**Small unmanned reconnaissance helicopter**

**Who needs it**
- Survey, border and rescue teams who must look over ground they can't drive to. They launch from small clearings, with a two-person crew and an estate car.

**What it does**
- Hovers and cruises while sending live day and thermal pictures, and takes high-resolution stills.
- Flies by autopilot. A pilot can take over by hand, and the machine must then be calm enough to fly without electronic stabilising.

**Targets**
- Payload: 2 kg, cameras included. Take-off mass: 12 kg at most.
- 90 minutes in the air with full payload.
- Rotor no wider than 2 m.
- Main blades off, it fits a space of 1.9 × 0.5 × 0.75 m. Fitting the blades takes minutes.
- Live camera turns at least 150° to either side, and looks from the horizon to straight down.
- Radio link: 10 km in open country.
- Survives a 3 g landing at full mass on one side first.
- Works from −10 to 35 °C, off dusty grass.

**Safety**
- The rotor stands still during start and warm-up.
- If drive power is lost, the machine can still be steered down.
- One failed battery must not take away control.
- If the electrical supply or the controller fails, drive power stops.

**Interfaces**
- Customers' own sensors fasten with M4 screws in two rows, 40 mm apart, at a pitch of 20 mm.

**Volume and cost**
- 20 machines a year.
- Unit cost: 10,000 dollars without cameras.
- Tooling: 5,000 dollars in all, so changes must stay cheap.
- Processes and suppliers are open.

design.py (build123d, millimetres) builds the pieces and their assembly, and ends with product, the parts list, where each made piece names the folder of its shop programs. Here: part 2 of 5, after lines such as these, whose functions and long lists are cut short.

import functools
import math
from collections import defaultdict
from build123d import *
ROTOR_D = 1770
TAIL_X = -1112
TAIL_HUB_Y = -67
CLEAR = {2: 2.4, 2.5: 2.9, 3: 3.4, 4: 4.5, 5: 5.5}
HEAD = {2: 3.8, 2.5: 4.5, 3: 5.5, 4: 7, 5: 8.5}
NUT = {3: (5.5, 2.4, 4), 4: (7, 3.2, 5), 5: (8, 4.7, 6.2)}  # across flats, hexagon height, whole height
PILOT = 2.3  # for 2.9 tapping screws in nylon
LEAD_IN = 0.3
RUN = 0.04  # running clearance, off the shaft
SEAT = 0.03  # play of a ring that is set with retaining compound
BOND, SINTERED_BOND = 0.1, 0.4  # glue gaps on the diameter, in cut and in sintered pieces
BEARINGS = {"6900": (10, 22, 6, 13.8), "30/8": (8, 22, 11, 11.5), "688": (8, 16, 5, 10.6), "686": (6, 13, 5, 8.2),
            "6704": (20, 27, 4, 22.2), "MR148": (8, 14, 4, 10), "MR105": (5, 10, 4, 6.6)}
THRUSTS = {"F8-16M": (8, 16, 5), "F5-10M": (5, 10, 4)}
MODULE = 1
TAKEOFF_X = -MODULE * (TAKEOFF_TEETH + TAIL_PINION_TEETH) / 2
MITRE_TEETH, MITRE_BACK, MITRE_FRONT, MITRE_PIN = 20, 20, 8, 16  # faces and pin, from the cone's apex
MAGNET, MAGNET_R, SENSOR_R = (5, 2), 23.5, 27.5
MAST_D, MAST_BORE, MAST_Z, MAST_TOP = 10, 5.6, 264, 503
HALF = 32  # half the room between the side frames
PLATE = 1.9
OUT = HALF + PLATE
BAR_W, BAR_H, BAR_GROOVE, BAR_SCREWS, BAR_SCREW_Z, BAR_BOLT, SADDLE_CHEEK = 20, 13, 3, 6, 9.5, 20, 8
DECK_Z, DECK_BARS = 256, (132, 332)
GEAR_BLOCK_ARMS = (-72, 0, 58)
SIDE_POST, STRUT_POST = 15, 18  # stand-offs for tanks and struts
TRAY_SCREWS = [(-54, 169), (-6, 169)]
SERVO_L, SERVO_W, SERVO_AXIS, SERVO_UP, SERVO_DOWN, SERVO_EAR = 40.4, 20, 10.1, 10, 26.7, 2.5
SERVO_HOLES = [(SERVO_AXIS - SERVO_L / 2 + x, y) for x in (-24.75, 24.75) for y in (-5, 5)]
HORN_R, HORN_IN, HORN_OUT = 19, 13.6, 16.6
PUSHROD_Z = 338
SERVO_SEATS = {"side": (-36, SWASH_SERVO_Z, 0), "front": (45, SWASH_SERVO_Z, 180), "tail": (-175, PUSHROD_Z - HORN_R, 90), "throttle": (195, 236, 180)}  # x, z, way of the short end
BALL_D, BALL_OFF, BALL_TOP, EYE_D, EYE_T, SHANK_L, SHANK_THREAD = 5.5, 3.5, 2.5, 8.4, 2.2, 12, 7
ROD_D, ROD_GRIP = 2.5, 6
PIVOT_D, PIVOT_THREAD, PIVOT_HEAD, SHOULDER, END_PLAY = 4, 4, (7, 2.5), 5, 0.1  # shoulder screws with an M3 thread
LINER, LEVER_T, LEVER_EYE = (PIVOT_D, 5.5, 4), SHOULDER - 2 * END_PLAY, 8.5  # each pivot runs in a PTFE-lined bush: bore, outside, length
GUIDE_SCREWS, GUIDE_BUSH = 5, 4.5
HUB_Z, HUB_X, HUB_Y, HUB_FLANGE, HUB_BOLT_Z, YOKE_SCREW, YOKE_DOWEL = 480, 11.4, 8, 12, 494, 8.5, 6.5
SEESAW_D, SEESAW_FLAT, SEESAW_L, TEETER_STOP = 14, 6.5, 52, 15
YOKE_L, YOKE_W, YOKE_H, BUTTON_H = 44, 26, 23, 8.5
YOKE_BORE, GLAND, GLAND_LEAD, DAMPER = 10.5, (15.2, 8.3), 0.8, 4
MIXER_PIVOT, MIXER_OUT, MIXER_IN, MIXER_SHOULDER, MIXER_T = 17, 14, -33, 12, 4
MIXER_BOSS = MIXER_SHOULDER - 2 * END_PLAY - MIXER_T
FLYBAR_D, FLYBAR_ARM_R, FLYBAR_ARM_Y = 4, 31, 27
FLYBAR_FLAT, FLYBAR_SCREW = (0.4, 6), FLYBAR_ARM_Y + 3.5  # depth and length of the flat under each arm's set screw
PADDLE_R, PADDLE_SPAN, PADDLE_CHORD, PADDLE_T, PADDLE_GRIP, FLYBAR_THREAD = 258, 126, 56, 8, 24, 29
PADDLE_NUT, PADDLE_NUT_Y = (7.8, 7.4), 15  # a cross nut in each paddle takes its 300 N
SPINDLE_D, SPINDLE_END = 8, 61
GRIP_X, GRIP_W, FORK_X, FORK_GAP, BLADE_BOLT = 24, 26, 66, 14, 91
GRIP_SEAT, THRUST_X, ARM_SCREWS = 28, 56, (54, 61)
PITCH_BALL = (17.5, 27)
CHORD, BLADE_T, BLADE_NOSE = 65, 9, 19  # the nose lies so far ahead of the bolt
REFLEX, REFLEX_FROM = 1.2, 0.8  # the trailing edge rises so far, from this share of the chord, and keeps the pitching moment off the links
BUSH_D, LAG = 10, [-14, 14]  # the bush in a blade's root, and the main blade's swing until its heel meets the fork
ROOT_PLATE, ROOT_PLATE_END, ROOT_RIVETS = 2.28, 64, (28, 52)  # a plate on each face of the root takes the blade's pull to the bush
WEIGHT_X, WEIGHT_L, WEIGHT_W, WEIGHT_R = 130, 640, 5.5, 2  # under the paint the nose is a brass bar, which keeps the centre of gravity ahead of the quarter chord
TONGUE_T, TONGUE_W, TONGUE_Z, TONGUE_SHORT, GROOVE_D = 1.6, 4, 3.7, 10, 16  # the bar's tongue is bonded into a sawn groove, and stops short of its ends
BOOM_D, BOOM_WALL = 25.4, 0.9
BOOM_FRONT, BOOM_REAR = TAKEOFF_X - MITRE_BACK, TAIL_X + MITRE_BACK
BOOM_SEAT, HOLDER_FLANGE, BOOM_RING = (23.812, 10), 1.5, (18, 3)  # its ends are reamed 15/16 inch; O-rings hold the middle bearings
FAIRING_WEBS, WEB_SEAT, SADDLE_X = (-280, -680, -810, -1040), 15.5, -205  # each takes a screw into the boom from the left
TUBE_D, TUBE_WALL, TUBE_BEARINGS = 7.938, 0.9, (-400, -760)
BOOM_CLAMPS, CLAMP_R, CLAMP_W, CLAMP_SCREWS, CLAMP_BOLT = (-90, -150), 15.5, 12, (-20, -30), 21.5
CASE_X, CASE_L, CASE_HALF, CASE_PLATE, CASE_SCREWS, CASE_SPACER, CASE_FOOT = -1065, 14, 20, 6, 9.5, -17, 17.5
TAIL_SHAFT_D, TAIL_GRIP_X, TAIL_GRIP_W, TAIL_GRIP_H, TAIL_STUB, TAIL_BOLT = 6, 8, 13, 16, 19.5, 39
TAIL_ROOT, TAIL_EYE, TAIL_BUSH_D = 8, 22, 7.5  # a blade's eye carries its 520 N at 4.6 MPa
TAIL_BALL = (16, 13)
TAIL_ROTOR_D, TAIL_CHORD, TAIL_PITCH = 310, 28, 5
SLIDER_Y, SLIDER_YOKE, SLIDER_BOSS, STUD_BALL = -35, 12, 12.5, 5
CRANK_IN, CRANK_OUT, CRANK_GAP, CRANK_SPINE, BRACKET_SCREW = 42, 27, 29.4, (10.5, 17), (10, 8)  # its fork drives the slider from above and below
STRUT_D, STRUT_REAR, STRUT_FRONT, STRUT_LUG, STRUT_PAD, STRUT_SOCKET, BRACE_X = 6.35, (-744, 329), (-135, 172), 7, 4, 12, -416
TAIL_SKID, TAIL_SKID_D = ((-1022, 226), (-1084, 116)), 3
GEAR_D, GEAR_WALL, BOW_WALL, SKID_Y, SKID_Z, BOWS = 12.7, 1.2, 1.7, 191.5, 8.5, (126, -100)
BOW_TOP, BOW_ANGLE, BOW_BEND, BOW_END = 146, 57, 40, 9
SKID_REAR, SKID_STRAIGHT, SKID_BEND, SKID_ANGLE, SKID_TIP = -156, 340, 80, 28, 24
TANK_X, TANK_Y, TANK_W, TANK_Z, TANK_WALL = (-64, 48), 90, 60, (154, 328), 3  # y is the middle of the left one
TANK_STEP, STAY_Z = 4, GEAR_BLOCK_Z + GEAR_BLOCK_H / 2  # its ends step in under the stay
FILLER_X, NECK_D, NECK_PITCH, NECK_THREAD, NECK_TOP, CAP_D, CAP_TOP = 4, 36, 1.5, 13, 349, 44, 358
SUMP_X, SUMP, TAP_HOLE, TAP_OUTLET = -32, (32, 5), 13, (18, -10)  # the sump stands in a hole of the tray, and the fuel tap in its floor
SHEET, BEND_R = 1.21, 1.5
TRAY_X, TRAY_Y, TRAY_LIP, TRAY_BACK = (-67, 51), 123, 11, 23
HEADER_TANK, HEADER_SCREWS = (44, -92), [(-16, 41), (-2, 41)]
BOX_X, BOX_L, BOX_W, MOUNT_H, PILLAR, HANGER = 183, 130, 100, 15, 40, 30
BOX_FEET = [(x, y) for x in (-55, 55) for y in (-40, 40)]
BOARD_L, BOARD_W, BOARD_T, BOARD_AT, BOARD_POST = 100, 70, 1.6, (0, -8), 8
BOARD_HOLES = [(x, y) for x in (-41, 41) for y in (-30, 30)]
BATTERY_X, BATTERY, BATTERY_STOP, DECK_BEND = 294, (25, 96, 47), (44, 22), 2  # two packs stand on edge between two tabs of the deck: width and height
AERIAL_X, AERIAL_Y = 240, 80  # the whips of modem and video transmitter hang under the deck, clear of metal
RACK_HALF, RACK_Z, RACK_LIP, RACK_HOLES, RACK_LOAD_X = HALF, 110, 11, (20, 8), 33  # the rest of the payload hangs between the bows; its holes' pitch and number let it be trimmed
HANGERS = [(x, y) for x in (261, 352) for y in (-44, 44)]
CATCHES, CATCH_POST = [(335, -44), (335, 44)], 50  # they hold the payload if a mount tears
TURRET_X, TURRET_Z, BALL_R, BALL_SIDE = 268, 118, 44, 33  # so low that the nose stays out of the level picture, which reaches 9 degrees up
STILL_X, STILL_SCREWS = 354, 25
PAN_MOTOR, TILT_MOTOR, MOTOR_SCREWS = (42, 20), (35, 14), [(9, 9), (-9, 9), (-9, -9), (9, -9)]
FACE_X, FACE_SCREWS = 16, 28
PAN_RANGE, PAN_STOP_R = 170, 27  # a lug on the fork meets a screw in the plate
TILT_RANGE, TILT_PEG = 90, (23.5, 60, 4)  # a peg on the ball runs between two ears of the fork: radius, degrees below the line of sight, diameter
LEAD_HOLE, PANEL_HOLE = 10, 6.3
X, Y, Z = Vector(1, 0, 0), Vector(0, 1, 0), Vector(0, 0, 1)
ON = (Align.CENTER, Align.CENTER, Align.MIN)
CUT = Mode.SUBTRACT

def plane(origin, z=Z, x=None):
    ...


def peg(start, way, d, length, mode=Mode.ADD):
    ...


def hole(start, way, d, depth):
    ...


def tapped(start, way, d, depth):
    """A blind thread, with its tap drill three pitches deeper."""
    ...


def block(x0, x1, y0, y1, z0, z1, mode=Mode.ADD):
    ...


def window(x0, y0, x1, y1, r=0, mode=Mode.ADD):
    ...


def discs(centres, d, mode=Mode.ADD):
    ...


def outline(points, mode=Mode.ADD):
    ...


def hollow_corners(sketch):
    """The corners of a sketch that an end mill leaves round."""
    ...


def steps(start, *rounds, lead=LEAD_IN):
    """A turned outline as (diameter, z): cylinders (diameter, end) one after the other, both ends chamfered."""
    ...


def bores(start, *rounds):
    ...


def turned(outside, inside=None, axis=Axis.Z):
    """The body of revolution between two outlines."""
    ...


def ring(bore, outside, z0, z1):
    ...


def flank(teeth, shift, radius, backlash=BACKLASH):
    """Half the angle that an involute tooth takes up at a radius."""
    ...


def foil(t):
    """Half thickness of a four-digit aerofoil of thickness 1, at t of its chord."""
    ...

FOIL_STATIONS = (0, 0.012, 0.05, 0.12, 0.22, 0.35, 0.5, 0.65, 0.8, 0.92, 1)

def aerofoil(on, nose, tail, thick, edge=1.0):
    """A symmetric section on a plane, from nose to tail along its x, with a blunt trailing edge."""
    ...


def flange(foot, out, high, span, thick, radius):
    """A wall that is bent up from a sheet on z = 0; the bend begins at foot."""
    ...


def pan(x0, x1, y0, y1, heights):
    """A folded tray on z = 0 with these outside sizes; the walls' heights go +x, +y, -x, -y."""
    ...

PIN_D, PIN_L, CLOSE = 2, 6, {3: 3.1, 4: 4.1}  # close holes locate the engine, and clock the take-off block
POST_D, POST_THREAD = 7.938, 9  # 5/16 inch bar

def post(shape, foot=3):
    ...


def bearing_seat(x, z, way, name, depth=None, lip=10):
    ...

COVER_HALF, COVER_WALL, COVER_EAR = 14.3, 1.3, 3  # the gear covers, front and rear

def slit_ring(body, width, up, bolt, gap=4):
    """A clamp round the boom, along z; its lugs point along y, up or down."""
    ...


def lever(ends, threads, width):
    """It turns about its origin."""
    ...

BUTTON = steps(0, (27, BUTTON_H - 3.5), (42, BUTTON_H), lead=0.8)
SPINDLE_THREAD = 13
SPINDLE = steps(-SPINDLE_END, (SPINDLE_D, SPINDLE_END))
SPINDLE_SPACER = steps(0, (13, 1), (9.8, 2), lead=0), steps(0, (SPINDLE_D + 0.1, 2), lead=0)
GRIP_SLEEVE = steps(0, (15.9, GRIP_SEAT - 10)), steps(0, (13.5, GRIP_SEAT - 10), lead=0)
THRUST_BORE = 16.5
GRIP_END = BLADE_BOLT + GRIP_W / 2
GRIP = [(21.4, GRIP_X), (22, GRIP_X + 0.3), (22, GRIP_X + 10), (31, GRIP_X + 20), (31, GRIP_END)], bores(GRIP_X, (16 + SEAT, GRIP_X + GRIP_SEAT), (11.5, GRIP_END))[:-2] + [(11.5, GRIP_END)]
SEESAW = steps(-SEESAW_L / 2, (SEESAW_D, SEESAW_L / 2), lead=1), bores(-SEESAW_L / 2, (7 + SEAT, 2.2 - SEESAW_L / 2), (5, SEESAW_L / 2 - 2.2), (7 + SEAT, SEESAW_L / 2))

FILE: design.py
def make_yoke():
    with BuildPart() as yoke:
        with BuildSketch(Plane.YZ):
            RectangleRounded(YOKE_W, YOKE_H, 1.5)
        extrude(amount=YOKE_L / 2 - 9, both=True)
        peg((-YOKE_L / 2, 0, 0), X, 22, YOKE_L)
        hole((-YOKE_L / 2, 0, 0), X, YOKE_BORE, YOKE_L)
        for side in (1, -1):
            hole((side * YOKE_L / 2, 0, 0), -X * side, *GLAND)
            with Locations(plane((side * YOKE_L / 2, 0, 0), -X * side)):
                Cone(GLAND[0] / 2 + GLAND_LEAD, GLAND[0] / 2, GLAND_LEAD, align=ON, mode=CUT)
            hole((side * YOKE_DOWEL, 0, -YOKE_H / 2), Z, 3 + SEAT, 5)
            hole((0, side * YOKE_SCREW, -YOKE_H / 2), Z, CLEAR[4], YOKE_H)
    return yoke.part


def make_head_button():
    with BuildPart() as button:
        add(turned(BUTTON))
        for side in (1, -1):
            hole((0, side * YOKE_SCREW, 0), Z, CLEAR[4], BUTTON_H)
            hole((0, side * YOKE_SCREW, BUTTON_H), -Z, 7.5, 4)
    return button.part


def make_spindle():
    with BuildPart() as spindle:
        add(turned(SPINDLE))
        for side in (1, -1):
            tapped((0, 0, side * SPINDLE_END), -Z * side, 5, SPINDLE_THREAD)
    return spindle.part


def make_spindle_spacer():
    return turned(*SPINDLE_SPACER)


def make_grip_sleeve():
    return turned(*GRIP_SLEEVE)


def make_blade_grip():
    with BuildPart() as grip:
        add(turned(*GRIP, axis=Axis.X))
        with BuildSketch():
            window(0, -GRIP_W / 2, BLADE_BOLT, GRIP_W / 2)
            discs([(BLADE_BOLT, 0)], GRIP_W)
        extrude(amount=GRIP_W / 2, both=True, mode=Mode.INTERSECT)
        with BuildSketch(Plane.XZ):
            window(FORK_X, -FORK_GAP / 2, GRIP_END + 10, FORK_GAP / 2, 3)
        extrude(amount=GRIP_W, both=True, mode=CUT)
        hole((THRUST_X, 0, 0), X, THRUST_BORE, GRIP_END)
        hole((BLADE_BOLT, 0, -GRIP_W / 2), Z, 5.1, GRIP_W)
        for x in ARM_SCREWS:
            hole((x, GRIP_W / 2, 0), -Y, 3, GRIP_W / 2)
    return grip.part


def make_pitch_arm():
    face, y, pad = PITCH_BALL[0] + BALL_OFF, PITCH_BALL[1], GRIP_W / 2
    with BuildPart() as arm:
        with BuildSketch() as plan:
            outline([(face, y - 3), (face + 9, y - 3), (ARM_SCREWS[0] - 9, pad), (ARM_SCREWS[1] + 4, pad), (ARM_SCREWS[1] + 4, pad + 4),
                     (ARM_SCREWS[0] - 5.5, pad + 4), (face + 10, y + 3), (face, y + 3)])
            fillet(hollow_corners(plan), 3)
        extrude(amount=3.5, both=True)
        tapped((face, y, 0), X, 2, 5)
        for x in ARM_SCREWS:
            hole((x, pad, 0), Y, CLEAR[3], 4)
    return arm.part


def make_seesaw():
    """It lies along z."""
    with BuildPart() as seesaw:
        add(turned(*SEESAW))
        block(-SEESAW_FLAT, SEESAW_FLAT, -10, 10, -SEESAW_L, SEESAW_L, Mode.INTERSECT)
        for side in (1, -1):
            for z in (0, side * MIXER_PIVOT):
                hole((0, 0, z), X * side, 3, SEESAW_FLAT)
    return seesaw.part


def make_mixing_lever():
    with BuildPart() as mixer:
        extrude(lever((MIXER_IN, MIXER_OUT), (MIXER_IN, MIXER_OUT), LEVER_EYE), MIXER_T)
        add(ring(LINER[1], LEVER_EYE, -MIXER_BOSS, 0))
    return mixer.part


def make_flybar():
    with BuildPart() as bar:
        Cylinder(FLYBAR_D / 2, 2 * (PADDLE_R + PADDLE_GRIP))
        depth, length = FLYBAR_FLAT
        for side in (1, -1):
            block(side * (FLYBAR_D / 2 - depth), side * FLYBAR_D, -FLYBAR_D, FLYBAR_D, side * FLYBAR_SCREW - length / 2, side * FLYBAR_SCREW + length / 2, CUT)
    return bar.part


def make_flybar_arm():
    r, y = FLYBAR_ARM_R, -FLYBAR_ARM_Y
    with BuildPart() as arm:
        with BuildSketch() as plan:
            outline([(-5, y), (-5, y - 7), (r - 3, y - 7), (r + 2.2, y - 2), (r + 2.2, -BALL_OFF), (r - 2.2, -BALL_OFF), (r - 2.2, y - 2), (9, y - 2), (5, y)])
            fillet(hollow_corners(plan), 3)
        extrude(amount=3.5, both=True)
        hole((0, y, 0), -Y, FLYBAR_D + 0.1, 7)
        hole((0, -FLYBAR_SCREW, 0), -X, 3, 5)
        tapped((r, -BALL_OFF, 0), -Y, 2, 5)
    return arm.part


def make_paddle():
    """Its span lies along y, its nose toward +x."""
    nose, tail = 0.3 * PADDLE_CHORD, -0.7 * PADDLE_CHORD
    rows = [(0, nose, tail, PADDLE_T), (PADDLE_SPAN - 16, nose, tail, PADDLE_T), (PADDLE_SPAN - 6, nose - 2, tail + 4, PADDLE_T - 1), (PADDLE_SPAN, nose - 7, tail + 14, PADDLE_T - 4)]
    with BuildPart() as paddle:
        add(Solid.make_loft([aerofoil(plane((0, y, 0), Y), a, b, t) for y, a, b, t in rows], ruled=True))
        hole((0, 0, 0), Y, FLYBAR_D + 0.2, PADDLE_GRIP + 2)
        hole((0, PADDLE_NUT_Y, -PADDLE_T), Z, PADDLE_NUT[0] + SINTERED_BOND, 2 * PADDLE_T)
    return paddle.part


PADDLE_NUT_SHAPE = steps(-PADDLE_NUT[1] / 2, (PADDLE_NUT[0], PADDLE_NUT[1] / 2))


def make_paddle_nut():
    with BuildPart() as nut:
        add(turned(PADDLE_NUT_SHAPE))
        hole((0, -PADDLE_NUT[0], 0), Y, FLYBAR_D, 2 * PADDLE_NUT[0])
    return nut.part


BLADE_L, ROOT_W, ROOT_T = ROTOR_D / 2 - BLADE_BOLT, 34, FORK_GAP - 2 * ROOT_PLATE
BLADE_ROOT = (-21.5, 22, 110)  # from the bolt: heel, end of the narrow root, start of the full aerofoil
WEIGHT_BACK, WEIGHT_MID, TONGUE_L = WEIGHT_W - BLADE_NOSE, WEIGHT_X + WEIGHT_L / 2, WEIGHT_L - 2 * TONGUE_SHORT


def blade_section(x, wide, share):
    """Between the flat root (0) and the reflexed, flat-bottomed aerofoil (1): wide for the chord, share for the shape. The nose is at -y."""
    nose, tail = -ROOT_W / 2 + wide * (ROOT_W / 2 - BLADE_NOSE), ROOT_W / 2 + wide * (CHORD - BLADE_NOSE - ROOT_W / 2)
    upper, lower = [], []
    for t in FOIL_STATIONS:
        flat = ROOT_T / 2 * min(1, math.sqrt(1 - (1 - min(t, 1 - t + 0.02) / 0.12) ** 2) if min(t, 1 - t + 0.02) < 0.12 else 1)
        chin = 0.27 * BLADE_T * max(0, 1 - math.sqrt(t / 0.22)) ** 2
        top = chin + (BLADE_T - 0.24) * 2 * foil(t) + 0.8 * t
        rise = REFLEX * (max(0, t - REFLEX_FROM) / (1 - REFLEX_FROM)) ** 2
        y = nose + (tail - nose) * t
        upper.append(Vector(x, y, share * (top + rise) + (1 - share) * (ROOT_T / 2 + flat)))
        lower.append(Vector(x, y, share * (chin + rise) + (1 - share) * (ROOT_T / 2 - flat)))
    a, b = 4, 8
    edges = [Edge.make_spline(upper, parameters=list(range(len(upper)))), Edge.make_line(upper[-1], lower[-1]),
             Edge.make_bezier(*lower[:b - 1:-1]), Edge.make_line(lower[b], lower[a]), Edge.make_bezier(*lower[a::-1])]
    return Wire(edges)


BLADE_SEAT = Pos(0, 0, ROOT_T / 2)  # the grip's axes at the bolt


def make_main_blade():
    """Straight along its pitch axis; at rest it sags under its own weight. A pair is cut side by side from one board."""
    heel, root, full = BLADE_ROOT
    rows = [(heel, 0, 0), (root, 0, 0), (root + 16, 0.12, 0), (ROOT_PLATE_END + 2, 0.63, 0), (full - 22, 0.92, 0.7), (full, 1, 1), (BLADE_L, 1, 1)]
    with BuildPart() as blade:
        add(Solid.make_loft([blade_section(*row) for row in rows], ruled=True))
        block(heel - 5, full, -30, 60, ROOT_T, FORK_GAP, CUT)
        hole((0, 0, 0), Z, BUSH_D + BOND, ROOT_T)
        for x in ROOT_RIVETS:
            hole((x, 0, 0), Z, 3.1, ROOT_T)
        with BuildSketch():  # the nose weight's recess; the wooden tip is its shoulder
            window(WEIGHT_X - BOND, -BLADE_NOSE - WEIGHT_W, WEIGHT_X + WEIGHT_L + BOND, WEIGHT_BACK, WEIGHT_R)
        extrude(amount=ROOT_T, mode=CUT)
        with BuildSketch(Plane.XY.offset(TONGUE_Z)):
            with Locations((WEIGHT_MID, WEIGHT_BACK + TONGUE_W + BOND - GROOVE_D / 2)):
                SlotCenterToCenter(TONGUE_L, GROOVE_D)
        extrude(amount=TONGUE_T / 2 + BOND, both=True, mode=CUT)
    return blade.part


def make_root_plate():
    with BuildPart() as plate:
        with BuildSketch():
            with Locations(((BLADE_ROOT[0] + ROOT_PLATE_END) / 2, 0)):
                SlotOverall(ROOT_PLATE_END - BLADE_ROOT[0], GRIP_W - 2)
            discs([(0, 0)], BUSH_D + SEAT, CUT)
            discs([(x, 0) for x in ROOT_RIVETS], 3.1, CUT)
        extrude(amount=ROOT_PLATE)
    return plate.part


def make_blade_weight():
    """It is bonded in with toughened epoxy. Before that, the tongues of a pair are filed until the blades match in mass and static moment."""
    with BuildPart() as bar:
        extrude(Face(blade_section(-WEIGHT_L / 2, 1, 1)), WEIGHT_L, dir=X)
        with BuildSketch():
            window(-WEIGHT_L / 2, -BLADE_NOSE - WEIGHT_W, WEIGHT_L / 2, WEIGHT_BACK, WEIGHT_R)
        extrude(amount=ROOT_T, mode=Mode.INTERSECT)
        block(-TONGUE_L / 2, TONGUE_L / 2, WEIGHT_BACK, WEIGHT_BACK + TONGUE_W, TONGUE_Z - TONGUE_T / 2, TONGUE_Z + TONGUE_T / 2)
        chamfer(bar.faces().sort_by(Axis.Y)[-1].edges().filter_by(Axis.X), LEAD_IN)
    return bar.part


BLADE_BUSH = steps(0.1 - FORK_GAP / 2, (BUSH_D, FORK_GAP / 2 - 0.1)), steps(0.1 - FORK_GAP / 2, (5.1, FORK_GAP / 2 - 0.1), lead=0)  # short, so that the fork clamps the plates


def make_blade_bush():
    return turned(*BLADE_BUSH)


def rod(length):
    with BuildPart() as wire:
        Cylinder(ROD_D / 2, length, align=ON)
    return wire.part


def make_servo_rod():
    return rod(RODS["Servo rod"])


def make_mixer_rod():
    return rod(RODS["Mixer rod"])


def make_flybar_rod():
    return rod(RODS["Flybar rod"])


def make_throttle_rod():
    return rod(RODS["Throttle rod"])


def make_tail_pushrod():
    return rod(RODS["Tail pushrod"])


# ---------------------------------------------------------------- tail

TUBE_L = TAKEOFF_X - TAIL_X - 2 * MITRE_FRONT
HOLDER = steps(0, (BOOM_D - 2 * BOOM_WALL - 0.4, 12)), bores(0, (16 + SEAT, 5), (13, 12))
HOLDER_GROOVE = (18.4, 6.5, 4)  # diameter, start, width
END_HOLDER = steps(0, (BOOM_D - 0.4, HOLDER_FLANGE), (BOOM_SEAT[0] - 0.05, BOOM_SEAT[1])), bores(0, (16 + SEAT, 5), (13, BOOM_SEAT[1]))
BOOM_ENDS = (HOLDER_FLANGE, BOOM_FRONT - BOOM_REAR - HOLDER_FLANGE)
TAIL_SHAFT_ENDS = (1 - CASE_HALF - CASE_PLATE, 6 - TAIL_HUB_Y)
TAIL_SPACER = steps(-CASE_HALF, (7.8, MITRE_FRONT), lead=0), steps(-CASE_HALF, (TAIL_SHAFT_D + 0.1, MITRE_FRONT), lead=0)
TAIL_HUB_THREAD, TAIL_HUB_BORE, TAIL_THRUST_BORE = 7, TAIL_SHAFT_D + 0.02, 10.5
TAIL_HUB = steps(-TAIL_STUB, (5, -TAIL_GRIP_X), (6.5, 0.5 - TAIL_GRIP_X), (12, TAIL_GRIP_X - 0.5), (6.5, TAIL_GRIP_X), (5, TAIL_STUB), lead=0.2)
SLIDER = steps(-3.2, (9.8, -2), (8 - SEAT, SLIDER_YOKE + 3.5), lead=0.2), bores(-3.2, (TAIL_SHAFT_D + 0.03, SLIDER_YOKE + 3.5))
CASE_SPACER_SHAPE = steps(0, (POST_D, 2 * CASE_HALF))
CRANK_X = TAIL_X + CRANK_OUT
CRANK_ARM_Z = (CRANK_GAP + LEVER_T) / 2
PUSHROD_ENDS = Vector(SERVO_SEATS["tail"][0], HORN_OUT + BALL_OFF - HALF, PUSHROD_Z), Vector(CRANK_X, SLIDER_Y + CRANK_IN, PUSHROD_Z)
TAIL_BUSH = steps(0.1 - TAIL_ROOT / 2, (TAIL_BUSH_D, TAIL_ROOT / 2 - 0.1), lead=0.1), steps(0.1 - TAIL_ROOT / 2, (3.1, TAIL_ROOT / 2 - 0.1), lead=0)  # short, so that the fork clamps the blade


def make_boom():
    """It lies along z, from the rear; +x is up."""
    with BuildPart() as boom:
        add(ring(BOOM_D - 2 * BOOM_WALL, BOOM_D, *BOOM_ENDS))
        for end, way in zip(BOOM_ENDS, (Z, -Z)):
            hole((0, 0, end), way, *BOOM_SEAT)
        for x in (BOOM_CLAMPS[1], CASE_X):  # the locating screws set both pairs of mitre gears in mesh
            hole((0, 0, x - BOOM_REAR), -X, CLOSE[3], BOOM_D)
        for x in (*FAIRING_WEBS, SADDLE_X):
            hole((0, 0, x - BOOM_REAR), -Y, PILOT, BOOM_D)
    return boom.part


def make_torque_tube():
    with BuildPart() as tube:
        add(ring(TUBE_D - 2 * TUBE_WALL, TUBE_D, 0, TUBE_L))
        for z in (MITRE_PIN - MITRE_FRONT, TUBE_L - MITRE_PIN + MITRE_FRONT):
            hole((0, -5, z), Y, 2, 10)
    return tube.part


def make_bearing_holder():
    d, z, width = HOLDER_GROOVE
    with BuildPart() as holder:
        add(turned(*HOLDER))
        add(ring(d, BOOM_D, z, z + width), mode=CUT)
    return holder.part


def make_end_holder():
    return turned(*END_HOLDER)


def make_aerial_saddle():
    """It carries the satellite receiver and its compass, far from the engine and the supply leads."""
    with BuildPart() as saddle:
        peg((-4.5, 0, 0), X, BOOM_D + 4, 9)
        block(-4.5, 4.5, 0, WEB_SEAT, -4, 4)
        block(-15, 15, -15, 15, BOOM_D / 2 + 0.5, BOOM_D / 2 + 2.5)
        hole((-15, 0, 0), X, BOOM_D + SINTERED_BOND, 30)
        hole((0, 0, 0), Y, CLEAR[3], WEB_SEAT)
    return saddle.part


def make_tail_clamp():
    with BuildPart() as clamp:
        add(slit_ring([(-CASE_HALF, -CASE_FOOT, CASE_HALF, CLAMP_R + 0.1)], CASE_L, 1, CLAMP_BOLT))
        hole((0, 0, 0), -Y, 3, CASE_FOOT)  # for the locating screw
        for side in (1, -1):
            for y in (CASE_SCREWS, -CASE_SCREWS):
                tapped((side * CASE_HALF, y, 0), -X * side, 3, 7)
    return clamp.part


def case_outline(front):
    """The gear case from the side, about the tail shaft."""
    with BuildSketch() as plan:
        outline([(front, -COVER_HALF), (front, COVER_HALF), (-6, COVER_HALF), (CASE_SPACER - 6, 6), (CASE_SPACER - 6, -6), (-6, -COVER_HALF)])
        fillet([corner for corner in plan.vertices() if corner.X < 0], 5)
    return plan.sketch


def make_tail_plate():
    """Its origin is on the tail shaft, on its inner face."""
    front = CASE_X - TAIL_X
    with BuildPart() as plate:
        with BuildSketch():
            add(case_outline(front + CASE_L / 2))
            discs([(front, CASE_SCREWS), (front, -CASE_SCREWS), (CASE_SPACER, 0)], CLEAR[3], CUT)
            discs([(CRANK_OUT + BRACKET_SCREW[0], side * BRACKET_SCREW[1]) for side in (1, -1)], 3, CUT)
        extrude(amount=CASE_PLATE)
        with BuildSketch():
            window(9.5, -11.5, CRANK_OUT + 6, 11.5, 3)
        extrude(amount=CASE_PLATE - 1.5, mode=CUT)
        bearing_seat(0, 0, Z, "686")
    return plate.part


def make_tail_cover():
    """Between the plates and the clamp, it shuts the gear case, which is packed with grease."""
    front = CASE_X - TAIL_X - CASE_L / 2 - 0.1
    with BuildPart() as cover:
        with BuildSketch():
            add(case_outline(front))
            window(0, COVER_WALL - COVER_HALF, front, COVER_HALF - COVER_WALL, 0, CUT)
            Circle(COVER_HALF - COVER_WALL, mode=CUT)
            discs([(CASE_SPACER, 0)], POST_D + SINTERED_BOND, CUT)
            window(CASE_SPACER, -POST_D / 2, 0, POST_D / 2, 0, CUT)
        extrude(amount=CASE_HALF, both=True)
    return cover.part


def make_case_spacer():
    return post(CASE_SPACER_SHAPE)


def make_tail_shaft():
    """It lies along z, which points to the right; z = 0 is the boom's axis."""
    with BuildPart() as shaft:
        add(turned(steps(TAIL_SHAFT_ENDS[0], (TAIL_SHAFT_D, TAIL_SHAFT_ENDS[1]), lead=0)))
        for z in (MITRE_PIN, -TAIL_HUB_Y):
            hole((0, -4, z), Y, 2, 8)
    return shaft.part


def make_tail_spacer():
    return turned(*TAIL_SPACER)


def make_tail_hub():
    with BuildPart() as hub:
        add(turned(TAIL_HUB, axis=Axis.X))
        hole((0, 0, -7), Z, TAIL_HUB_BORE, 14)
        hole((0, -7, 0), Y, 2, 14)
        for side in (1, -1):
            tapped((side * TAIL_STUB, 0, 0), -X * side, 3, TAIL_HUB_THREAD)
    return hub.part


def make_tail_grip():
    half, face, r = TAIL_GRIP_W / 2, TAIL_BALL[0] + BALL_OFF, TAIL_BALL[1]
    with BuildPart() as grip:
        with BuildSketch() as plan:
            window(TAIL_GRIP_X, -half, TAIL_BOLT, half)
            discs([(TAIL_BOLT, 0)], TAIL_GRIP_W)
            window(face, 0, face + 5, r + 3)
            fillet(hollow_corners(plan), 2)
            discs([(TAIL_BOLT, 0)], 3.1, CUT)
        extrude(amount=TAIL_GRIP_H / 2, both=True)
        for side in (1, -1):
            block(face - 3, face + 8, half, r + 4, side * 3, side * TAIL_GRIP_H / 2, CUT)
        with BuildSketch(Plane.XZ):
            window(TAIL_BOLT - TAIL_EYE / 2 - 2, -TAIL_ROOT / 2, TAIL_BOLT + 12, TAIL_ROOT / 2, 2)
        extrude(amount=half, both=True, mode=CUT)
        hole((TAIL_GRIP_X, 0, 0), X, BEARINGS["MR105"][1] + SEAT, 4)
        hole((TAIL_GRIP_X, 0, 0), X, 8, 10)
        hole((TAIL_STUB - 4, 0, 0), X, TAIL_THRUST_BORE, TAIL_BOLT)
        hole((face, r, 0), X, 2, 5)
    return grip.part


def make_tail_blade():
    """From its bolt along x, nose toward +y."""
    length = TAIL_ROTOR_D / 2 - TAIL_BOLT
    rows = [(4, 7.5, -9, TAIL_ROOT - 1), (23, 8, 8 - TAIL_CHORD, 4.4), (length - 8, 8, 8 - TAIL_CHORD, 3.4), (length, 4, 10 - TAIL_CHORD, 2.4)]
    with BuildPart() as blade:
        add(Solid.make_loft([aerofoil(plane((x, 0, 0), X, Y.rotate(Axis.X, -TAIL_PITCH)), a, b, t) for x, a, b, t in rows], ruled=True))
        Cylinder(TAIL_EYE / 2, TAIL_ROOT)
        Cylinder((TAIL_BUSH_D + SINTERED_BOND) / 2, TAIL_ROOT, mode=CUT)
    return blade.part


def make_tail_bush():
    return turned(*TAIL_BUSH)


def make_pitch_slider():
    return turned(*SLIDER)


def make_slider_ring():
    with BuildPart() as part:
        with BuildSketch() as plan:
            Circle(9)
            window(-3, SLIDER_BOSS, 3, -SLIDER_BOSS)
            fillet(hollow_corners(plan), 3)
            Circle((BEARINGS["MR148"][1] + SEAT) / 2, mode=CUT)
        extrude(amount=2.3, both=True)
        hole((0, -SLIDER_BOSS, 0), Y, 2.5, 2 * SLIDER_BOSS)
    return part.part


def make_pitch_yoke():
    """The faces of its lugs bring each link in line with the grip's ball."""
    x, face = TAIL_BALL[0], TAIL_BALL[1] - SHOULDER / 2
    lug = [(-2, 5), (x - 4, face), (x + 3.5, face), (x + 3.5, face - 5), (x - 3, face - 5), (5, -2)]
    with BuildPart() as yoke:
        with BuildSketch() as plan:
            Circle(6.5)
            for side in (1, -1):
                outline([(side * u, side * v) for u, v in lug])
            fillet(hollow_corners(plan), 3)
            Circle(BEARINGS["MR148"][0] / 2, mode=CUT)
        extrude(amount=3.5, both=True)
        for side in (1, -1):
            hole((side * x, side * face, 0), -Y * side, 3, face)
    return yoke.part


def make_crank_bracket():
    reach, half = -SLIDER_Y - CASE_HALF - CASE_PLATE, CRANK_GAP / 2 - END_PLAY
    x, z = BRACKET_SCREW
    with BuildPart() as bracket:
        with BuildSketch() as plan:
            window(-3.2, reach - 4, x + 3.5, reach)
            window(-3.2, 0, 3.2, reach)
            Circle(3.2)
            fillet(hollow_corners(plan), 3.3)
        extrude(amount=half, both=True)
        for side in (1, -1):
            tapped((0, 0, side * half), -Z * side, 3, PIVOT_THREAD + 1)
            hole((x, reach, side * z), -Y, CLEAR[3], 4)
    return bracket.part


def make_bellcrank():
    """The ring's two balls run in short slots of its fork."""
    top, (back, front) = CRANK_GAP / 2 + LEVER_T, (x - CRANK_OUT for x in CRANK_SPINE)
    with BuildPart() as crank:
        with BuildSketch() as fork:
            SlotCenterPoint((-CRANK_OUT / 2 - 0.5, 0), (0, 0), LEVER_EYE - 0.5)
        extrude(amount=top, both=True)
        with BuildSketch(Plane.XY.offset(-top)) as plan:
            add(fork.sketch)
            SlotCenterPoint((0, CRANK_IN / 2), (0, CRANK_IN), LEVER_EYE - 0.5)
            fillet(hollow_corners(plan), 5)
            discs([(0, CRANK_IN)], 2, CUT)
        extrude(amount=LEVER_T)
        with BuildSketch(Plane.XZ):
            window(-2 * CRANK_OUT, -CRANK_GAP / 2, back, CRANK_GAP / 2, 3)
            window(front, -CRANK_GAP / 2, CRANK_OUT, CRANK_GAP / 2, 3)
        extrude(amount=LEVER_EYE, both=True, mode=CUT)
        hole((0, 0, -top), Z, LINER[1], 2 * top)
        with BuildSketch():
            SlotCenterPoint((-CRANK_OUT - 0.3, 0), (-CRANK_OUT, 0), STUD_BALL + SEAT)
        extrude(amount=top, both=True, mode=CUT)
    return crank.part


STRUT_ENDS = Vector(STRUT_REAR[0], STRUT_LUG + STRUT_PAD / 2, STRUT_REAR[1]), Vector(STRUT_FRONT[0], OUT + STRUT_POST + STRUT_PAD / 2, STRUT_FRONT[1])
STRUT_WAY = (STRUT_ENDS[1] - STRUT_ENDS[0]).normalized()
STRUT_SKEW = math.degrees(math.asin(STRUT_WAY.Y))
STRUT_NECK = 12
STRUT_L = round((STRUT_ENDS[1] - STRUT_ENDS[0]).length - 2 * STRUT_NECK - 1, 1)
BRACE_AT = STRUT_ENDS[0] + STRUT_WAY * ((BRACE_X - STRUT_REAR[0]) / STRUT_WAY.X)


def make_strut():
    return ring(STRUT_D - 2 * TUBE_WALL, STRUT_D, 0, STRUT_L)


def make_strut_end():
    """Its bolt lies along y; the strut leaves along x, skewed toward +y."""
    way = X.rotate(Axis.Z, STRUT_SKEW)
    with BuildPart() as end:
        with BuildSketch() as plan:
            window(-4.5, -STRUT_PAD / 2, STRUT_NECK, STRUT_PAD / 2)
            with Locations(Rot(0, 0, STRUT_SKEW)):
                window(STRUT_NECK - 3, -4.3, STRUT_NECK + STRUT_SOCKET, 4.3)
            fillet(hollow_corners(plan), 1.6)
        extrude(amount=4.3, both=True)
        hole((0, -5, 0), Y, CLEAR[3], 10)
        hole(way * STRUT_NECK, way, 6.5, STRUT_SOCKET + 1)
        with Locations(plane(way * STRUT_NECK, -way)):
            Cone(6.5 / 2, 0, 0.3 * 6.5, align=ON, mode=CUT)
    return end.part


def make_strut_brace():
    with BuildPart() as brace:
        with BuildSketch() as plan:
            window(-2, -BRACE_AT.Y, 2, BRACE_AT.Y)
            discs([(0, BRACE_AT.Y), (0, -BRACE_AT.Y)], 11)
            fillet(hollow_corners(plan), 3)
        extrude(amount=3, both=True)
        for side in (1, -1):
            way = Z.rotate(Axis.X, -side * STRUT_SKEW)
            hole(Y * side * BRACE_AT.Y - way * 5, way, 6.5, 10)
    return brace.part


TAIL_SKID_L = math.dist(*TAIL_SKID)


def make_tail_skid():
    with BuildPart() as wire:
        Cylinder(TAIL_SKID_D / 2, TAIL_SKID_L, align=ON)
    return wire.part


# ---------------------------------------------------------------- landing gear

LEG = Vector(0, -math.cos(math.radians(BOW_ANGLE)), math.sin(math.radians(BOW_ANGLE)))  # up the left leg
BOW_Z = BOW_TOP - GEAR_D / 2
BOW_FOOT = Vector(0, SKID_Y, SKID_Z) + LEG * BOW_END

BOW_TRIM = BOW_BEND * math.tan(math.radians(BOW_ANGLE / 2))
BOW_LEG = (BOW_Z - BOW_FOOT.Z) / LEG.Z - BOW_TRIM
BOW_SPAN = 2 * ((BOW_FOOT + LEG * (BOW_LEG + BOW_TRIM)).Y - BOW_TRIM)
CLAMP_TOP, SKID_CLAMP_W = 28, 17


def bent_tube(path, wall):
    with BuildPart() as tube:
        with BuildSketch(plane(path @ 0, path % 0)):
            Circle(GEAR_D / 2)
            Circle(GEAR_D / 2 - wall, mode=CUT)
        sweep(path=path)
    return tube.part


def make_bow():
    knee, top, flip = BOW_FOOT + LEG * BOW_LEG, Vector(0, BOW_SPAN / 2, BOW_Z), lambda p: Vector(0, -p.Y, p.Z)
    with BuildLine() as path:
        Line(BOW_FOOT, knee)
        TangentArc(knee, top, tangent=LEG)
        Line(top, flip(top))
        TangentArc(flip(top), flip(knee), tangent=-Y)
        Line(flip(knee), flip(BOW_FOOT))
    with BuildPart() as bow:
        add(bent_tube(path.wire(), BOW_WALL))
        for side in (1, -1):
            hole((-GEAR_D, side * BAR_BOLT, BOW_Z), X, CLEAR[3], 2 * GEAR_D)  # on the neutral axis
    return bow.part


SKID_WAY = X.rotate(Axis.Y, -SKID_ANGLE)
SKID_TOE = Vector(SKID_STRAIGHT, 0, SKID_BEND) - Z.rotate(Axis.Y, -SKID_ANGLE) * SKID_BEND


def make_skid():
    with BuildLine() as path:
        Line((0, 0, 0), (SKID_STRAIGHT, 0, 0))
        TangentArc((SKID_STRAIGHT, 0, 0), SKID_TOE, tangent=X)
        Line(SKID_TOE, SKID_TOE + SKID_WAY * SKID_TIP)
    return bent_tube(path.wire(), GEAR_WALL)


def make_skid_clamp():
    """The skid passes along z; the bow's leg comes in from +y."""
    half = SKID_CLAMP_W / 2
    with BuildPart() as clamp:
        with BuildSketch():
            Circle(half)
            window(-half, 0, half, CLAMP_TOP)
            Circle((GEAR_D + BOND) / 2, mode=CUT)
        extrude(amount=half + 1, both=True)
        hole((0, BOW_END, 0), Y, GEAR_D + BOND, CLAMP_TOP)
        hole((0, CLAMP_TOP - 9, 0), -Z, 3, half + 1)
    return clamp.part


# ---------------------------------------------------------------- tanks

TANK_EARS = (GEAR_BLOCK_ARMS[0], GEAR_BLOCK_ARMS[-1])
STAY_H, TANK_CORNER, NECK_HOLE = 12, 14, 26
TRAY_Z = TANK_Z[0] - SHEET


def tank_form(inset=0):
    """The tank's outside as it is moulded, or what lies inset inside it."""
    (back, front), (floor, roof), half = TANK_X, TANK_Z, TANK_W / 2 - inset
    step = STAY_Z - STAY_H / 2
    with BuildPart() as form:
        for ends, z in ((0, floor + inset), (0, step - 8 - inset / 4), (TANK_STEP, step - inset / 4), (TANK_STEP, roof - inset)):
            with BuildSketch(Plane.XY.offset(z)):
                window(back + ends + inset, -half, front - ends - inset, half, TANK_CORNER - inset)
        loft(ruled=True)
        fillet(form.faces().sort_by(Axis.Z)[-1].edges(), 8 - inset)
        fillet(form.faces().sort_by(Axis.Z)[0].edges(), 6 - inset)
        d, flare = NECK_D - 2 * inset, 0.6 * inset
        with Locations((FILLER_X, 0, 0)):
            add(turned([(d + 2 * flare + 4, roof - inset - 1), (d + 2 * flare + 4, roof - inset), (d, roof - inset + flare + 2), (d, NECK_TOP - inset - 0.6), (d - 1.2, NECK_TOP - inset)]))
        d, deep, edge = SUMP[0] - 2 * inset, SUMP[1], 2 - flare
        with Locations((SUMP_X, 0, 0)):
            add(turned([(d - 2 * edge, floor - deep + inset), (d, floor - deep + inset + edge), (d, floor + inset - flare), (d + 2 * flare, floor + inset), (d + 2 * flare, floor + inset + 1)]))
    return form.part


def make_tank():
    """Moulded in one piece; the same serves on both sides."""
    with BuildPart() as tank:
        add(tank_form())
        add(tank_form(TANK_WALL), mode=CUT)
        hole((FILLER_X, 0, NECK_TOP), -Z, NECK_HOLE, TANK_WALL + 1)
        hole((SUMP_X, 0, TANK_Z[0] - SUMP[1]), Z, TAP_HOLE, TANK_WALL + 1)
    return tank.part


def make_tank_stay():
    """A hoop that holds the tank down in its tray; turned over, it serves on the right."""
    back, front, half, face = TANK_X[0] + TANK_STEP - 0.4, TANK_X[1] - TANK_STEP + 0.4, TANK_W / 2 + 0.4, OUT + SIDE_POST
    with BuildPart() as stay:
        with BuildSketch():
            window(back - 2, TANK_Y - half - 2, front + 2, TANK_Y + half + 2, TANK_CORNER + 2.4)
            for x, inward in zip(TANK_EARS, (1, -1)):
                outline([(x - 4.5 * inward, face), (x + 18 * inward, face), (x + 30 * inward, TANK_Y - half), (x + 14 * inward, TANK_Y - half + 12), (x + 5 * inward, face + 4), (x - 4.5 * inward, face + 4)])
            window(back, TANK_Y - half, front, TANK_Y + half, TANK_CORNER + 0.4, CUT)
        extrude(amount=STAY_H / 2, both=True)
        for x in TANK_EARS:
            hole((x, face, 0), Y, CLEAR[3], 4)
    return stay.part


GASKET_T, CAP_THREAD = 3, 11.5
CAP = steps(NECK_TOP - 11 - CAP_TOP, (CAP_D, 0), lead=1)  # its top is at z = 0
CAP_BORE, CAP_GROOVE = NECK_TOP + GASKET_T - CAP_TOP, (CAP_D - 1.2, -10, 1.5)  # the bore's floor; diameter, start and width of the groove round it
CAP_RECESS, CAP_VENT, VENT_VALVE = (36, 2), 1.5, (6, 2.5)


def make_tank_cap():
    with BuildPart() as cap:
        add(turned(CAP))
        d, z, width = CAP_GROOVE
        add(ring(d, CAP_D + 2, z, z + width), mode=CUT)
        hole((0, 0, CAP[0][1]), Z, NECK_D, CAP_THREAD)
        hole((0, 0, CAP[0][1]), Z, NECK_D - NECK_PITCH, CAP_BORE - CAP[0][1])
        hole((0, 0, CAP_BORE), Z, *VENT_VALVE)
        hole((0, 0, 0), -Z, *CAP_RECESS)
        hole((0, 0, 0), -Z, CAP_VENT, -CAP_BORE)
    return cap.part


def tank_tray(side):
    ys = sorted((side * OUT, side * TRAY_Y))
    with BuildPart() as tray:
        add(pan(*TRAY_X, *ys, [TRAY_LIP, TRAY_BACK if side < 0 else TRAY_LIP, TRAY_LIP, TRAY_BACK if side > 0 else TRAY_LIP]))
        for x, z in TRAY_SCREWS:
            hole((x, side * OUT, z - TRAY_Z), Y * side, CLEAR[3], SHEET)
        hole((SUMP_X, side * TANK_Y, 0), Z, SUMP[0] + 1.6, SHEET)
        for x, y in HEADER_SCREWS if side < 0 else ():
            hole((HEADER_TANK[0] + x, HEADER_TANK[1] + y, 0), Z, CLEAR[3], SHEET)
    return tray.part


def make_left_tray():
    return tank_tray(1)


def make_right_tray():
    return tank_tray(-1)


# ---------------------------------------------------------------- avionics and payload

BOX_Z = DECK_Z + PLATE + MOUNT_H
BOX_H = SHEET + PILLAR - 0.5
LID_Z = BOX_Z + SHEET + PILLAR
CARRIER_Z = DECK_Z - MOUNT_H - HANGER - PLATE
PAN_Z = CARRIER_Z - PAN_MOTOR[1]
FORK_T = 4
FORK_IN = (BALL_SIDE + TILT_MOTOR[1], -BALL_SIDE - 1)
TILT_BORE = 6.2  # the plug of the cameras' lead passes it; then a slit bush goes round the lead
TILT_PIN = steps(-1, (14, 0), (10, FORK_T + 1), (8, FORK_T + 6)), bores(-1, (TILT_BORE, FORK_T + 6))
CAMERAS = {"video": (14.5, 26, 34, 15), "thermal": (-14.5, 26, 28, 18)}  # y, body width, body length, lens
CAMERA_FACE = 27


def make_deck():
    (width, height), half, pack = BATTERY_STOP, BATTERY[1] / 2, BATTERY[0]
    with BuildPart() as deck:
        with BuildSketch():
            window(BOX_X - 65, -52, HANGERS[-1][0] + 9, 52, 8)
            SlotCenterPoint((AERIAL_X, 0), (AERIAL_X, AERIAL_Y), 16)
            discs([(AERIAL_X, AERIAL_Y), (AERIAL_X, -AERIAL_Y)], PANEL_HOLE, CUT)
            discs([(x, s * BAR_BOLT) for x in DECK_BARS for s in (1, -1)], CLEAR[4], CUT)
            discs([(BOX_X + x, y) for x, y in BOX_FEET] + HANGERS, CLEAR[3], CUT)
            discs(CATCHES, 9, CUT)
            window(BOX_X - 36, -28, BOX_X + 44, 28, 8, CUT)
            window(BOX_X + 60, -24, BATTERY_X - 30, 24, 6, CUT)
            for side in (1, -1):
                window(BATTERY_X + side * (pack - 0.3), -9, BATTERY_X + side * (pack + 2), 9, 0.5, CUT)  # for the strap
                window(BATTERY_X - width / 2, side * half, BATTERY_X + width / 2, side * 60, 0, CUT)
                for end in (1, -1):  # bend reliefs
                    window(BATTERY_X + end * width / 2, side * (half - 3), BATTERY_X + end * (width / 2 + 2.5), side * 60, 1, CUT)
        extrude(amount=PLATE)
        for side in (1, -1):
            flange((BATTERY_X, side * half), Y * side, height, width, PLATE, DECK_BEND)
    return deck.part


BOX_PORT = (24, 26)  # height and diameter of the harness holes in both end walls


def make_avionics_box():
    with BuildPart() as box:
        add(pan(-BOX_L / 2, BOX_L / 2, -BOX_W / 2, BOX_W / 2, [BOX_H] * 4))
        for x, y in BOX_FEET + [(BOARD_AT[0] + x, BOARD_AT[1] + y) for x, y in BOARD_HOLES]:
            hole((x, y, 0), Z, CLEAR[3], SHEET)
        hole((-BOX_L, 0, BOX_PORT[0]), X, BOX_PORT[1], 2 * BOX_L)
    return box.part


def make_box_lid():
    with BuildPart() as lid:
        with BuildSketch():
            RectangleRounded(BOX_L, BOX_W, 3)
            discs(BOX_FEET, CLEAR[3], CUT)
        extrude(amount=SHEET)
    return lid.part


def make_flight_board():
    with BuildPart() as board:
        with BuildSketch():
            Rectangle(BOARD_L, BOARD_W)
            discs(BOARD_HOLES, 3.2, CUT)
        extrude(amount=BOARD_T)
    return board.part


def make_payload_plate():
    with BuildPart() as plate:
        with BuildSketch():
            window(TURRET_X - PAN_STOP_R - 6, -51, STILL_X + 14, 51, 8)
            discs(HANGERS + CATCHES + [(STILL_X, s * STILL_SCREWS) for s in (1, -1)] + [(TURRET_X + x, y) for x, y in MOTOR_SCREWS], CLEAR[3], CUT)
            discs([(TURRET_X, 0)], LEAD_HOLE, CUT)
            discs([(TURRET_X - PAN_STOP_R, 0)], CLEAR[3], CUT)
            window(TURRET_X + 26, -36, STILL_X - 16, 36, 8, CUT)
        extrude(amount=PLATE)
    return plate.part


RACK_X = (BOWS[1] + BAR_W / 2, BOWS[0] - BAR_W / 2)


def make_payload_rack():
    """Its ends hang on the bolts of the bows."""
    (back, front), (pitch, count), high = RACK_X, RACK_HOLES, BOW_Z + 5 - RACK_Z
    with BuildPart() as rack:
        add(pan(back, front, -RACK_HALF, RACK_HALF, [high, RACK_LIP] * 2))
        for side in (1, -1):
            hole((back, side * BAR_BOLT, BOW_Z - RACK_Z), X, CLEAR[3], front - back)
        with Locations(((back + front) / 2, 0, 0)), GridLocations(pitch, 2 * pitch, count, 2):
            Cylinder(CLEAR[4] / 2, SHEET, align=ON, mode=CUT)
    return rack.part


def make_turret_fork():
    """Its origin is where the pan and tilt axes meet."""
    top = PAN_Z - TURRET_Z
    with BuildPart() as fork:
        for inner, out in zip(FORK_IN, (1, -1)):
            with BuildSketch(Plane.XZ.offset(-inner)):
                Circle(19)
                window(-19, 0, 19, top)
            extrude(amount=-out * FORK_T)
        block(-19, 19, FORK_IN[1], FORK_IN[0], top - FORK_T, top)
        fillet(fork.edges().filter_by(Axis.X).group_by(Axis.Z)[-1], 4)
        lug = PAN_STOP_R * math.sin(math.radians(180 - PAN_RANGE)) - 3 / 2
        block(0, PAN_STOP_R + 3, -lug, lug, top - FORK_T, top)
        block(PAN_MOTOR[0] / 2 + 1, PAN_STOP_R + 3, -lug, lug, top, top + 11)
        reach, start, d = TILT_PEG
        with BuildSketch(Plane.XZ.offset(-FORK_IN[1])):
            for angle, side in ((start, 1), (start + TILT_RANGE, -1)):
                with Locations(Rot(0, 0, -angle)):
                    window(12, side * d / 2, reach + 3, side * (d / 2 + 5))
        extrude(amount=FORK_T)
        hole((0, 0, top), -Z, LEAD_HOLE, FORK_T)
        hole((0, FORK_IN[1], top - 7.5), -Y, 6.5, FORK_T)
        hole((0, FORK_IN[1], 0), -Y, 10 + SINTERED_BOND, FORK_T)
        for u, v in MOTOR_SCREWS:
            hole((u, v, top), -Z, CLEAR[3], FORK_T)
            hole((u, FORK_IN[0], v), Y, CLEAR[3], FORK_T)
    return fork.part


def camera_ball(x0, x1):
    with BuildPart() as ball:
        Sphere(BALL_R)
        block(x0, x1, -BALL_SIDE, BALL_SIDE, -BALL_R, BALL_R, Mode.INTERSECT)
        with BuildPart(mode=CUT):
            Sphere(BALL_R - 2)
            block(-BALL_R, BALL_R, 2.5 - BALL_SIDE, BALL_SIDE - 2.5, -BALL_R, BALL_R, Mode.INTERSECT)
    return ball.part


def face_bosses(x0, x1):
    with BuildPart() as bosses:
        for side in (1, -1):
            block(x0, x1, -4, 4, side * (FACE_SCREWS - 4), side * BALL_R)
        Sphere(BALL_R - 1, mode=Mode.INTERSECT)
    return bosses.part


def make_camera_ball():
    with BuildPart() as ball:
        add(camera_ball(-BALL_R, FACE_X))
        add(face_bosses(FACE_X - 10, FACE_X))
        peg((0, -BALL_SIDE, 0), Y, 20, 5)
        hole((0, -BALL_SIDE, 0), Y, BEARINGS["688"][1] + SEAT, 5)
        reach, start, d = TILT_PEG
        peg(X.rotate(Axis.Y, start) * reach - Y * BALL_SIDE, -Y, d, FORK_T + 0.5)
        for side in (1, -1):
            hole((FACE_X, 0, side * FACE_SCREWS), -X, PILOT, 10)
        for u, v in MOTOR_SCREWS:
            hole((u, BALL_SIDE, v), -Y, CLEAR[3], 3)
            hole((u, -BALL_SIDE, v), Y, 4, 3)  # for the key
    return ball.part


def make_ball_face():
    with BuildPart() as face:
        add(camera_ball(FACE_X, BALL_R))
        add(face_bosses(FACE_X, BALL_R))
        with BuildPart() as seat:  # the cameras are bonded to its back
            block(CAMERA_FACE, BALL_R, -BALL_SIDE + 1, BALL_SIDE - 1, -15, 15)
            Sphere(BALL_R - 1, mode=Mode.INTERSECT)
        for y, width, length, lens in CAMERAS.values():
            hole((CAMERA_FACE, y, 0), X, lens + 0.6, 20)
        for side in (1, -1):
            hole((FACE_X, 0, side * FACE_SCREWS), X, 3.2, 3)
            hole((FACE_X + 3, 0, side * FACE_SCREWS), X, 6, 25)
    return face.part


def make_tilt_pin():
    return turned(*TILT_PIN)


# ---------------------------------------------------------------- bought parts


def hex_socket(z, way, flats, depth):
    with BuildSketch(plane((0, 0, z), way)) as key:
        RegularPolygon(flats / 2, 6, major_radius=False)
    extrude(key.sketch, depth, mode=CUT)


KEY = {2: 1.5, 2.5: 2, 3: 2.5, 4: 3, 5: 4}


def make_cap_screw(d, length):
    with BuildPart() as screw:
        add(turned([(0.76 * d, -length), (d, 0.12 * d - length), (d, 0), (HEAD[d], 0), (HEAD[d], 0.9 * d), (HEAD[d] - 0.2 * d, d)]))
        hex_socket(d, -Z, KEY[d], 0.55 * d)
    return screw.part


def make_set_screw(d, length):
    with BuildPart() as screw:
        add(turned([(0.76 * d, -length), (d, 0.12 * d - length), (d, 0)]))
        hex_socket(0, -Z, d / 2, 0.39 * d)
    return screw.part


def make_tapping_screw():
    with BuildPart() as screw:
        add(turned([(0.6, -9.5), (2.9, -7.2), (2.9, 0), (5.5, 0), (5.5, 1.4), (3.6, 2.4)]))
        block(-1.5, 1.5, -0.35, 0.35, 1.1, 3, CUT)
        block(-0.35, 0.35, -1.5, 1.5, 1.1, 3, CUT)
    return screw.part


def make_lock_nut(d):
    flats, high, whole = NUT[d]
    with BuildPart() as nut:
        with BuildSketch():
            RegularPolygon(flats / 2, 6, major_radius=False)
        extrude(amount=high)
        peg((0, 0, high), Z, 0.94 * flats, whole - high)
        hole((0, 0, 0), Z, d, whole)
    return nut.part


def make_pivot_screw(shoulder):
    """Its origin is where the shoulder seats."""
    head, high = PIVOT_HEAD
    with BuildPart() as screw:
        add(turned([(2.3, -PIVOT_THREAD), (3, 0.35 - PIVOT_THREAD), (3, 0), (PIVOT_D - RUN, 0), (PIVOT_D - RUN, shoulder), (head, shoulder), (head, shoulder + high)]))
        hex_socket(shoulder + high, -Z, 2.5, 1.8)
    return screw.part


def make_liner(bore, outside, length, lead_in):
    """A wrapped bush, standing on z = 0."""
    with BuildPart() as bush:
        Cylinder(outside / 2, length, align=ON)
        chamfer(bush.edges().filter_by(GeomType.CIRCLE), lead_in, lead_in * math.tan(math.radians(20)), reference=bush.faces().filter_by(GeomType.CYLINDER)[0])
        Cylinder(bore / 2, 3 * length, mode=CUT)
        chamfer(bush.edges().filter_by(GeomType.CIRCLE).filter_by(lambda e: abs(e.radius - bore / 2) < 0.01), 0.1 * (outside - bore))
        with Locations((0, -outside / 2, 0)):
            Box(0.1 + 0.008 * outside, outside, 3 * length, mode=CUT)  # the joint
    return bush.part


def make_guide_pin():
    with BuildPart() as pin:
        add(turned([(1.5, -10), (2, -9.7), (2, 0), (3.8, 0), (3.8, 1.5), (3, 1.5), (3, 16)]))
        hex_socket(16, -Z, 1.5, 1.5)
    return pin.part


def make_plain_bush():
    """Its flange seats on z = 0."""
    return turned([(GUIDE_BUSH, -9.25), (GUIDE_BUSH, 0), (7.5, 0), (7.5, 0.75)], [(3 + RUN, -9.25), (3 + RUN, 0.75)])


def make_magnet():
    return turned(steps(0, MAGNET, lead=0.15))


def make_stand_off(length, stud):
    with BuildPart() as post:
        with BuildSketch():
            RegularPolygon(2.75, 6, major_radius=False)
        extrude(amount=length)
        hole((0, 0, length), -Z, 3, min(7, length - 1) if stud else min(8, length))
        peg((0, 0, 0), -Z, 3, stud) if stud else hole((0, 0, 0), Z, 3, 8)
    return post.part


def make_gel_mount():
    with BuildPart() as mount:
        add(turned([(15, 0), (15, 2), (12, 5), (12, MOUNT_H - 5), (15, MOUNT_H - 2), (15, MOUNT_H), (3, MOUNT_H), (3, MOUNT_H + 7)]))
        hole((0, 0, 0), Z, 3, 6)
    return mount.part


def ball_row(name, play):
    """Where the rings meet; the outer one reaches into the raceway as its balls do."""
    bore, outside, width, inner = BEARINGS[name]
    return steps(0, (inner + play, 0.4 * width + play / 2), (inner + play - 0.6, 0.6 * width - play / 2), (inner + play, width), lead=0)


def make_inner_ring(name):
    bore, outside, width, inner = BEARINGS[name]
    return turned(ball_row(name, 0), steps(0, (bore, width), lead=0))


def make_outer_ring(name):
    bore, outside, width, inner = BEARINGS[name]
    return turned(steps(0, (outside, width), lead=0.2), ball_row(name, 0.1))


def make_thrust_washer(name, on_shaft):
    """The shaft's washer, or the housing's with the caged balls."""
    bore, outside, height = THRUSTS[name]
    return ring(bore, outside - 0.2, 0.7 * height, height) if on_shaft else ring(bore + 0.2, outside, 0, 0.7 * height)


def make_flybar_bearing(outer):
    return turned([(7, -1.9), (7, 0), (8.2, 0), (8.2, 0.6)], [(5.1, -1.9), (5.1, 0.6)]) if outer else ring(FLYBAR_D, 5, -1.9, 1)


def make_o_ring(bore, cord):
    with BuildPart() as rubber:
        Torus((bore + cord) / 2, cord / 2)
    return rubber.part


def make_spring_pin(length):
    with BuildPart() as pin:
        add(ring(1.2, 2, -length / 2, length / 2))
        block(0, 1, -0.1, 0.1, -length, length, CUT)
    return pin.part


def make_dowel(d, length):
    return turned(steps(0, (d, length), lead=d / 10))


def make_rivet(d, grip):
    with BuildPart() as rivet:
        add(turned([(0.8 * d, -grip - 0.6 * d), (1.5 * d, -grip - 0.3 * d), (1.75 * d, -grip), (d, -grip), (d, 0), (1.75 * d, 0), (1.5 * d, 0.3 * d), (0.8 * d, 0.6 * d)]))
    return rivet.part


def make_stud(length):
    with BuildPart() as stud:
        peg((0, 0, 0), -Z, ROD_D, length)
    return stud.part


def make_link_ball():
    with BuildPart() as ball:
        Sphere(BALL_D / 2)
        peg((0, 0, -BALL_OFF), Z, 3.3, BALL_OFF + BALL_TOP)
        block(-3, 3, -3, 3, BALL_TOP, 4, CUT)
        hole((0, 0, -BALL_OFF), Z, 2.1, 10)
    return ball.part


def make_ball_stud():
    """Its collar seats on z = 0."""
    centre = CRANK_ARM_Z - SLIDER_BOSS
    with BuildPart() as stud:
        add(turned([(1.9, -4), (2.5, -3.7), (2.5, 0), (4.4, 0), (4.4, 1), (3, 1.6), (3, centre)]))
        with Locations((0, 0, centre)):
            Sphere(STUD_BALL / 2)
        block(-3, 3, -3, 3, centre + 2, centre + 3, CUT)
        hex_socket(centre + 2, -Z, 2, 2)
    return stud.part


def make_link_eye():
    with BuildPart() as eye:
        Cylinder(EYE_D / 2, EYE_T)
        add(turned([(EYE_T, 3.4), (4.2, 6.5), (4.2, SHANK_L)], axis=Axis.X))
        Sphere(BALL_D / 2 + 0.03, mode=CUT)
        hole((SHANK_L, 0, 0), -X, ROD_D, SHANK_THREAD)
    return eye.part


def make_swash_ball():
    with BuildPart() as ball:
        Sphere(7.25)
        hole((0, 0, -8), Z, MAST_D + RUN, 16)
    return ball.part


def make_swash_race():
    with BuildPart() as race:
        Cylinder(8.5, 5)
        Sphere(7.28, mode=CUT)
    return race.part


def make_mitre_gear(bore, phase):
    """Its cone's apex is the origin, and its back faces +z. The pin lies along y."""
    pitch = MODULE * MITRE_TEETH / 2
    virtual, back = MITRE_TEETH * math.sqrt(2), pitch * math.sqrt(2)
    side = [(r, flank(virtual, 0, r, 0.16)) for r in (back - 1.6, back - 0.6, back, back + 0.5, back + 0.95)]
    corners = [(r * math.cos(a) - back, s * r * math.sin(a)) for s, run in ((1, side), (-1, side[::-1])) for r, a in run]
    heel = [Vector(pitch + h / math.sqrt(2), y, pitch - h / math.sqrt(2)) for h, y in corners]
    tooth = Solid.make_loft([Wire.make_polygon([p * k for p in heel]) for k in (1, 0.74)], ruled=True)
    with BuildPart() as gear:
        add(turned([(13.4, MITRE_FRONT), (2 * pitch - 1.8, pitch + 0.9), (16, pitch + 1.8), (16, MITRE_BACK - 0.5), (bore + 2.2, MITRE_BACK - 0.5), (bore + 2.2, MITRE_BACK)]))
        with PolarLocations(0, MITRE_TEETH, phase):
            add(tooth)
        hole((0, 0, 0), Z, bore, MITRE_BACK)
        hole((0, -9, MITRE_PIN), Y, 2, 18)
    return gear.part


def make_servo():
    mid = SERVO_AXIS - SERVO_L / 2
    with BuildPart() as case:
        block(SERVO_AXIS - SERVO_L, SERVO_AXIS, -SERVO_W / 2, SERVO_W / 2, -SERVO_DOWN, SERVO_UP)
        fillet(case.edges().filter_by(Axis.Z), 1)
        with BuildSketch():
            window(mid - 27.25, -SERVO_W / 2, mid + 27.25, SERVO_W / 2, 1.6)
            discs(SERVO_HOLES, CLEAR[3], CUT)  # the bores of their eyelets
        extrude(amount=SERVO_EAR)
        peg((0, 0, SERVO_UP), Z, 13, 1.6)
        hole((0, 0, SERVO_UP + 1.6), -Z, 6, 6)
    return case.part
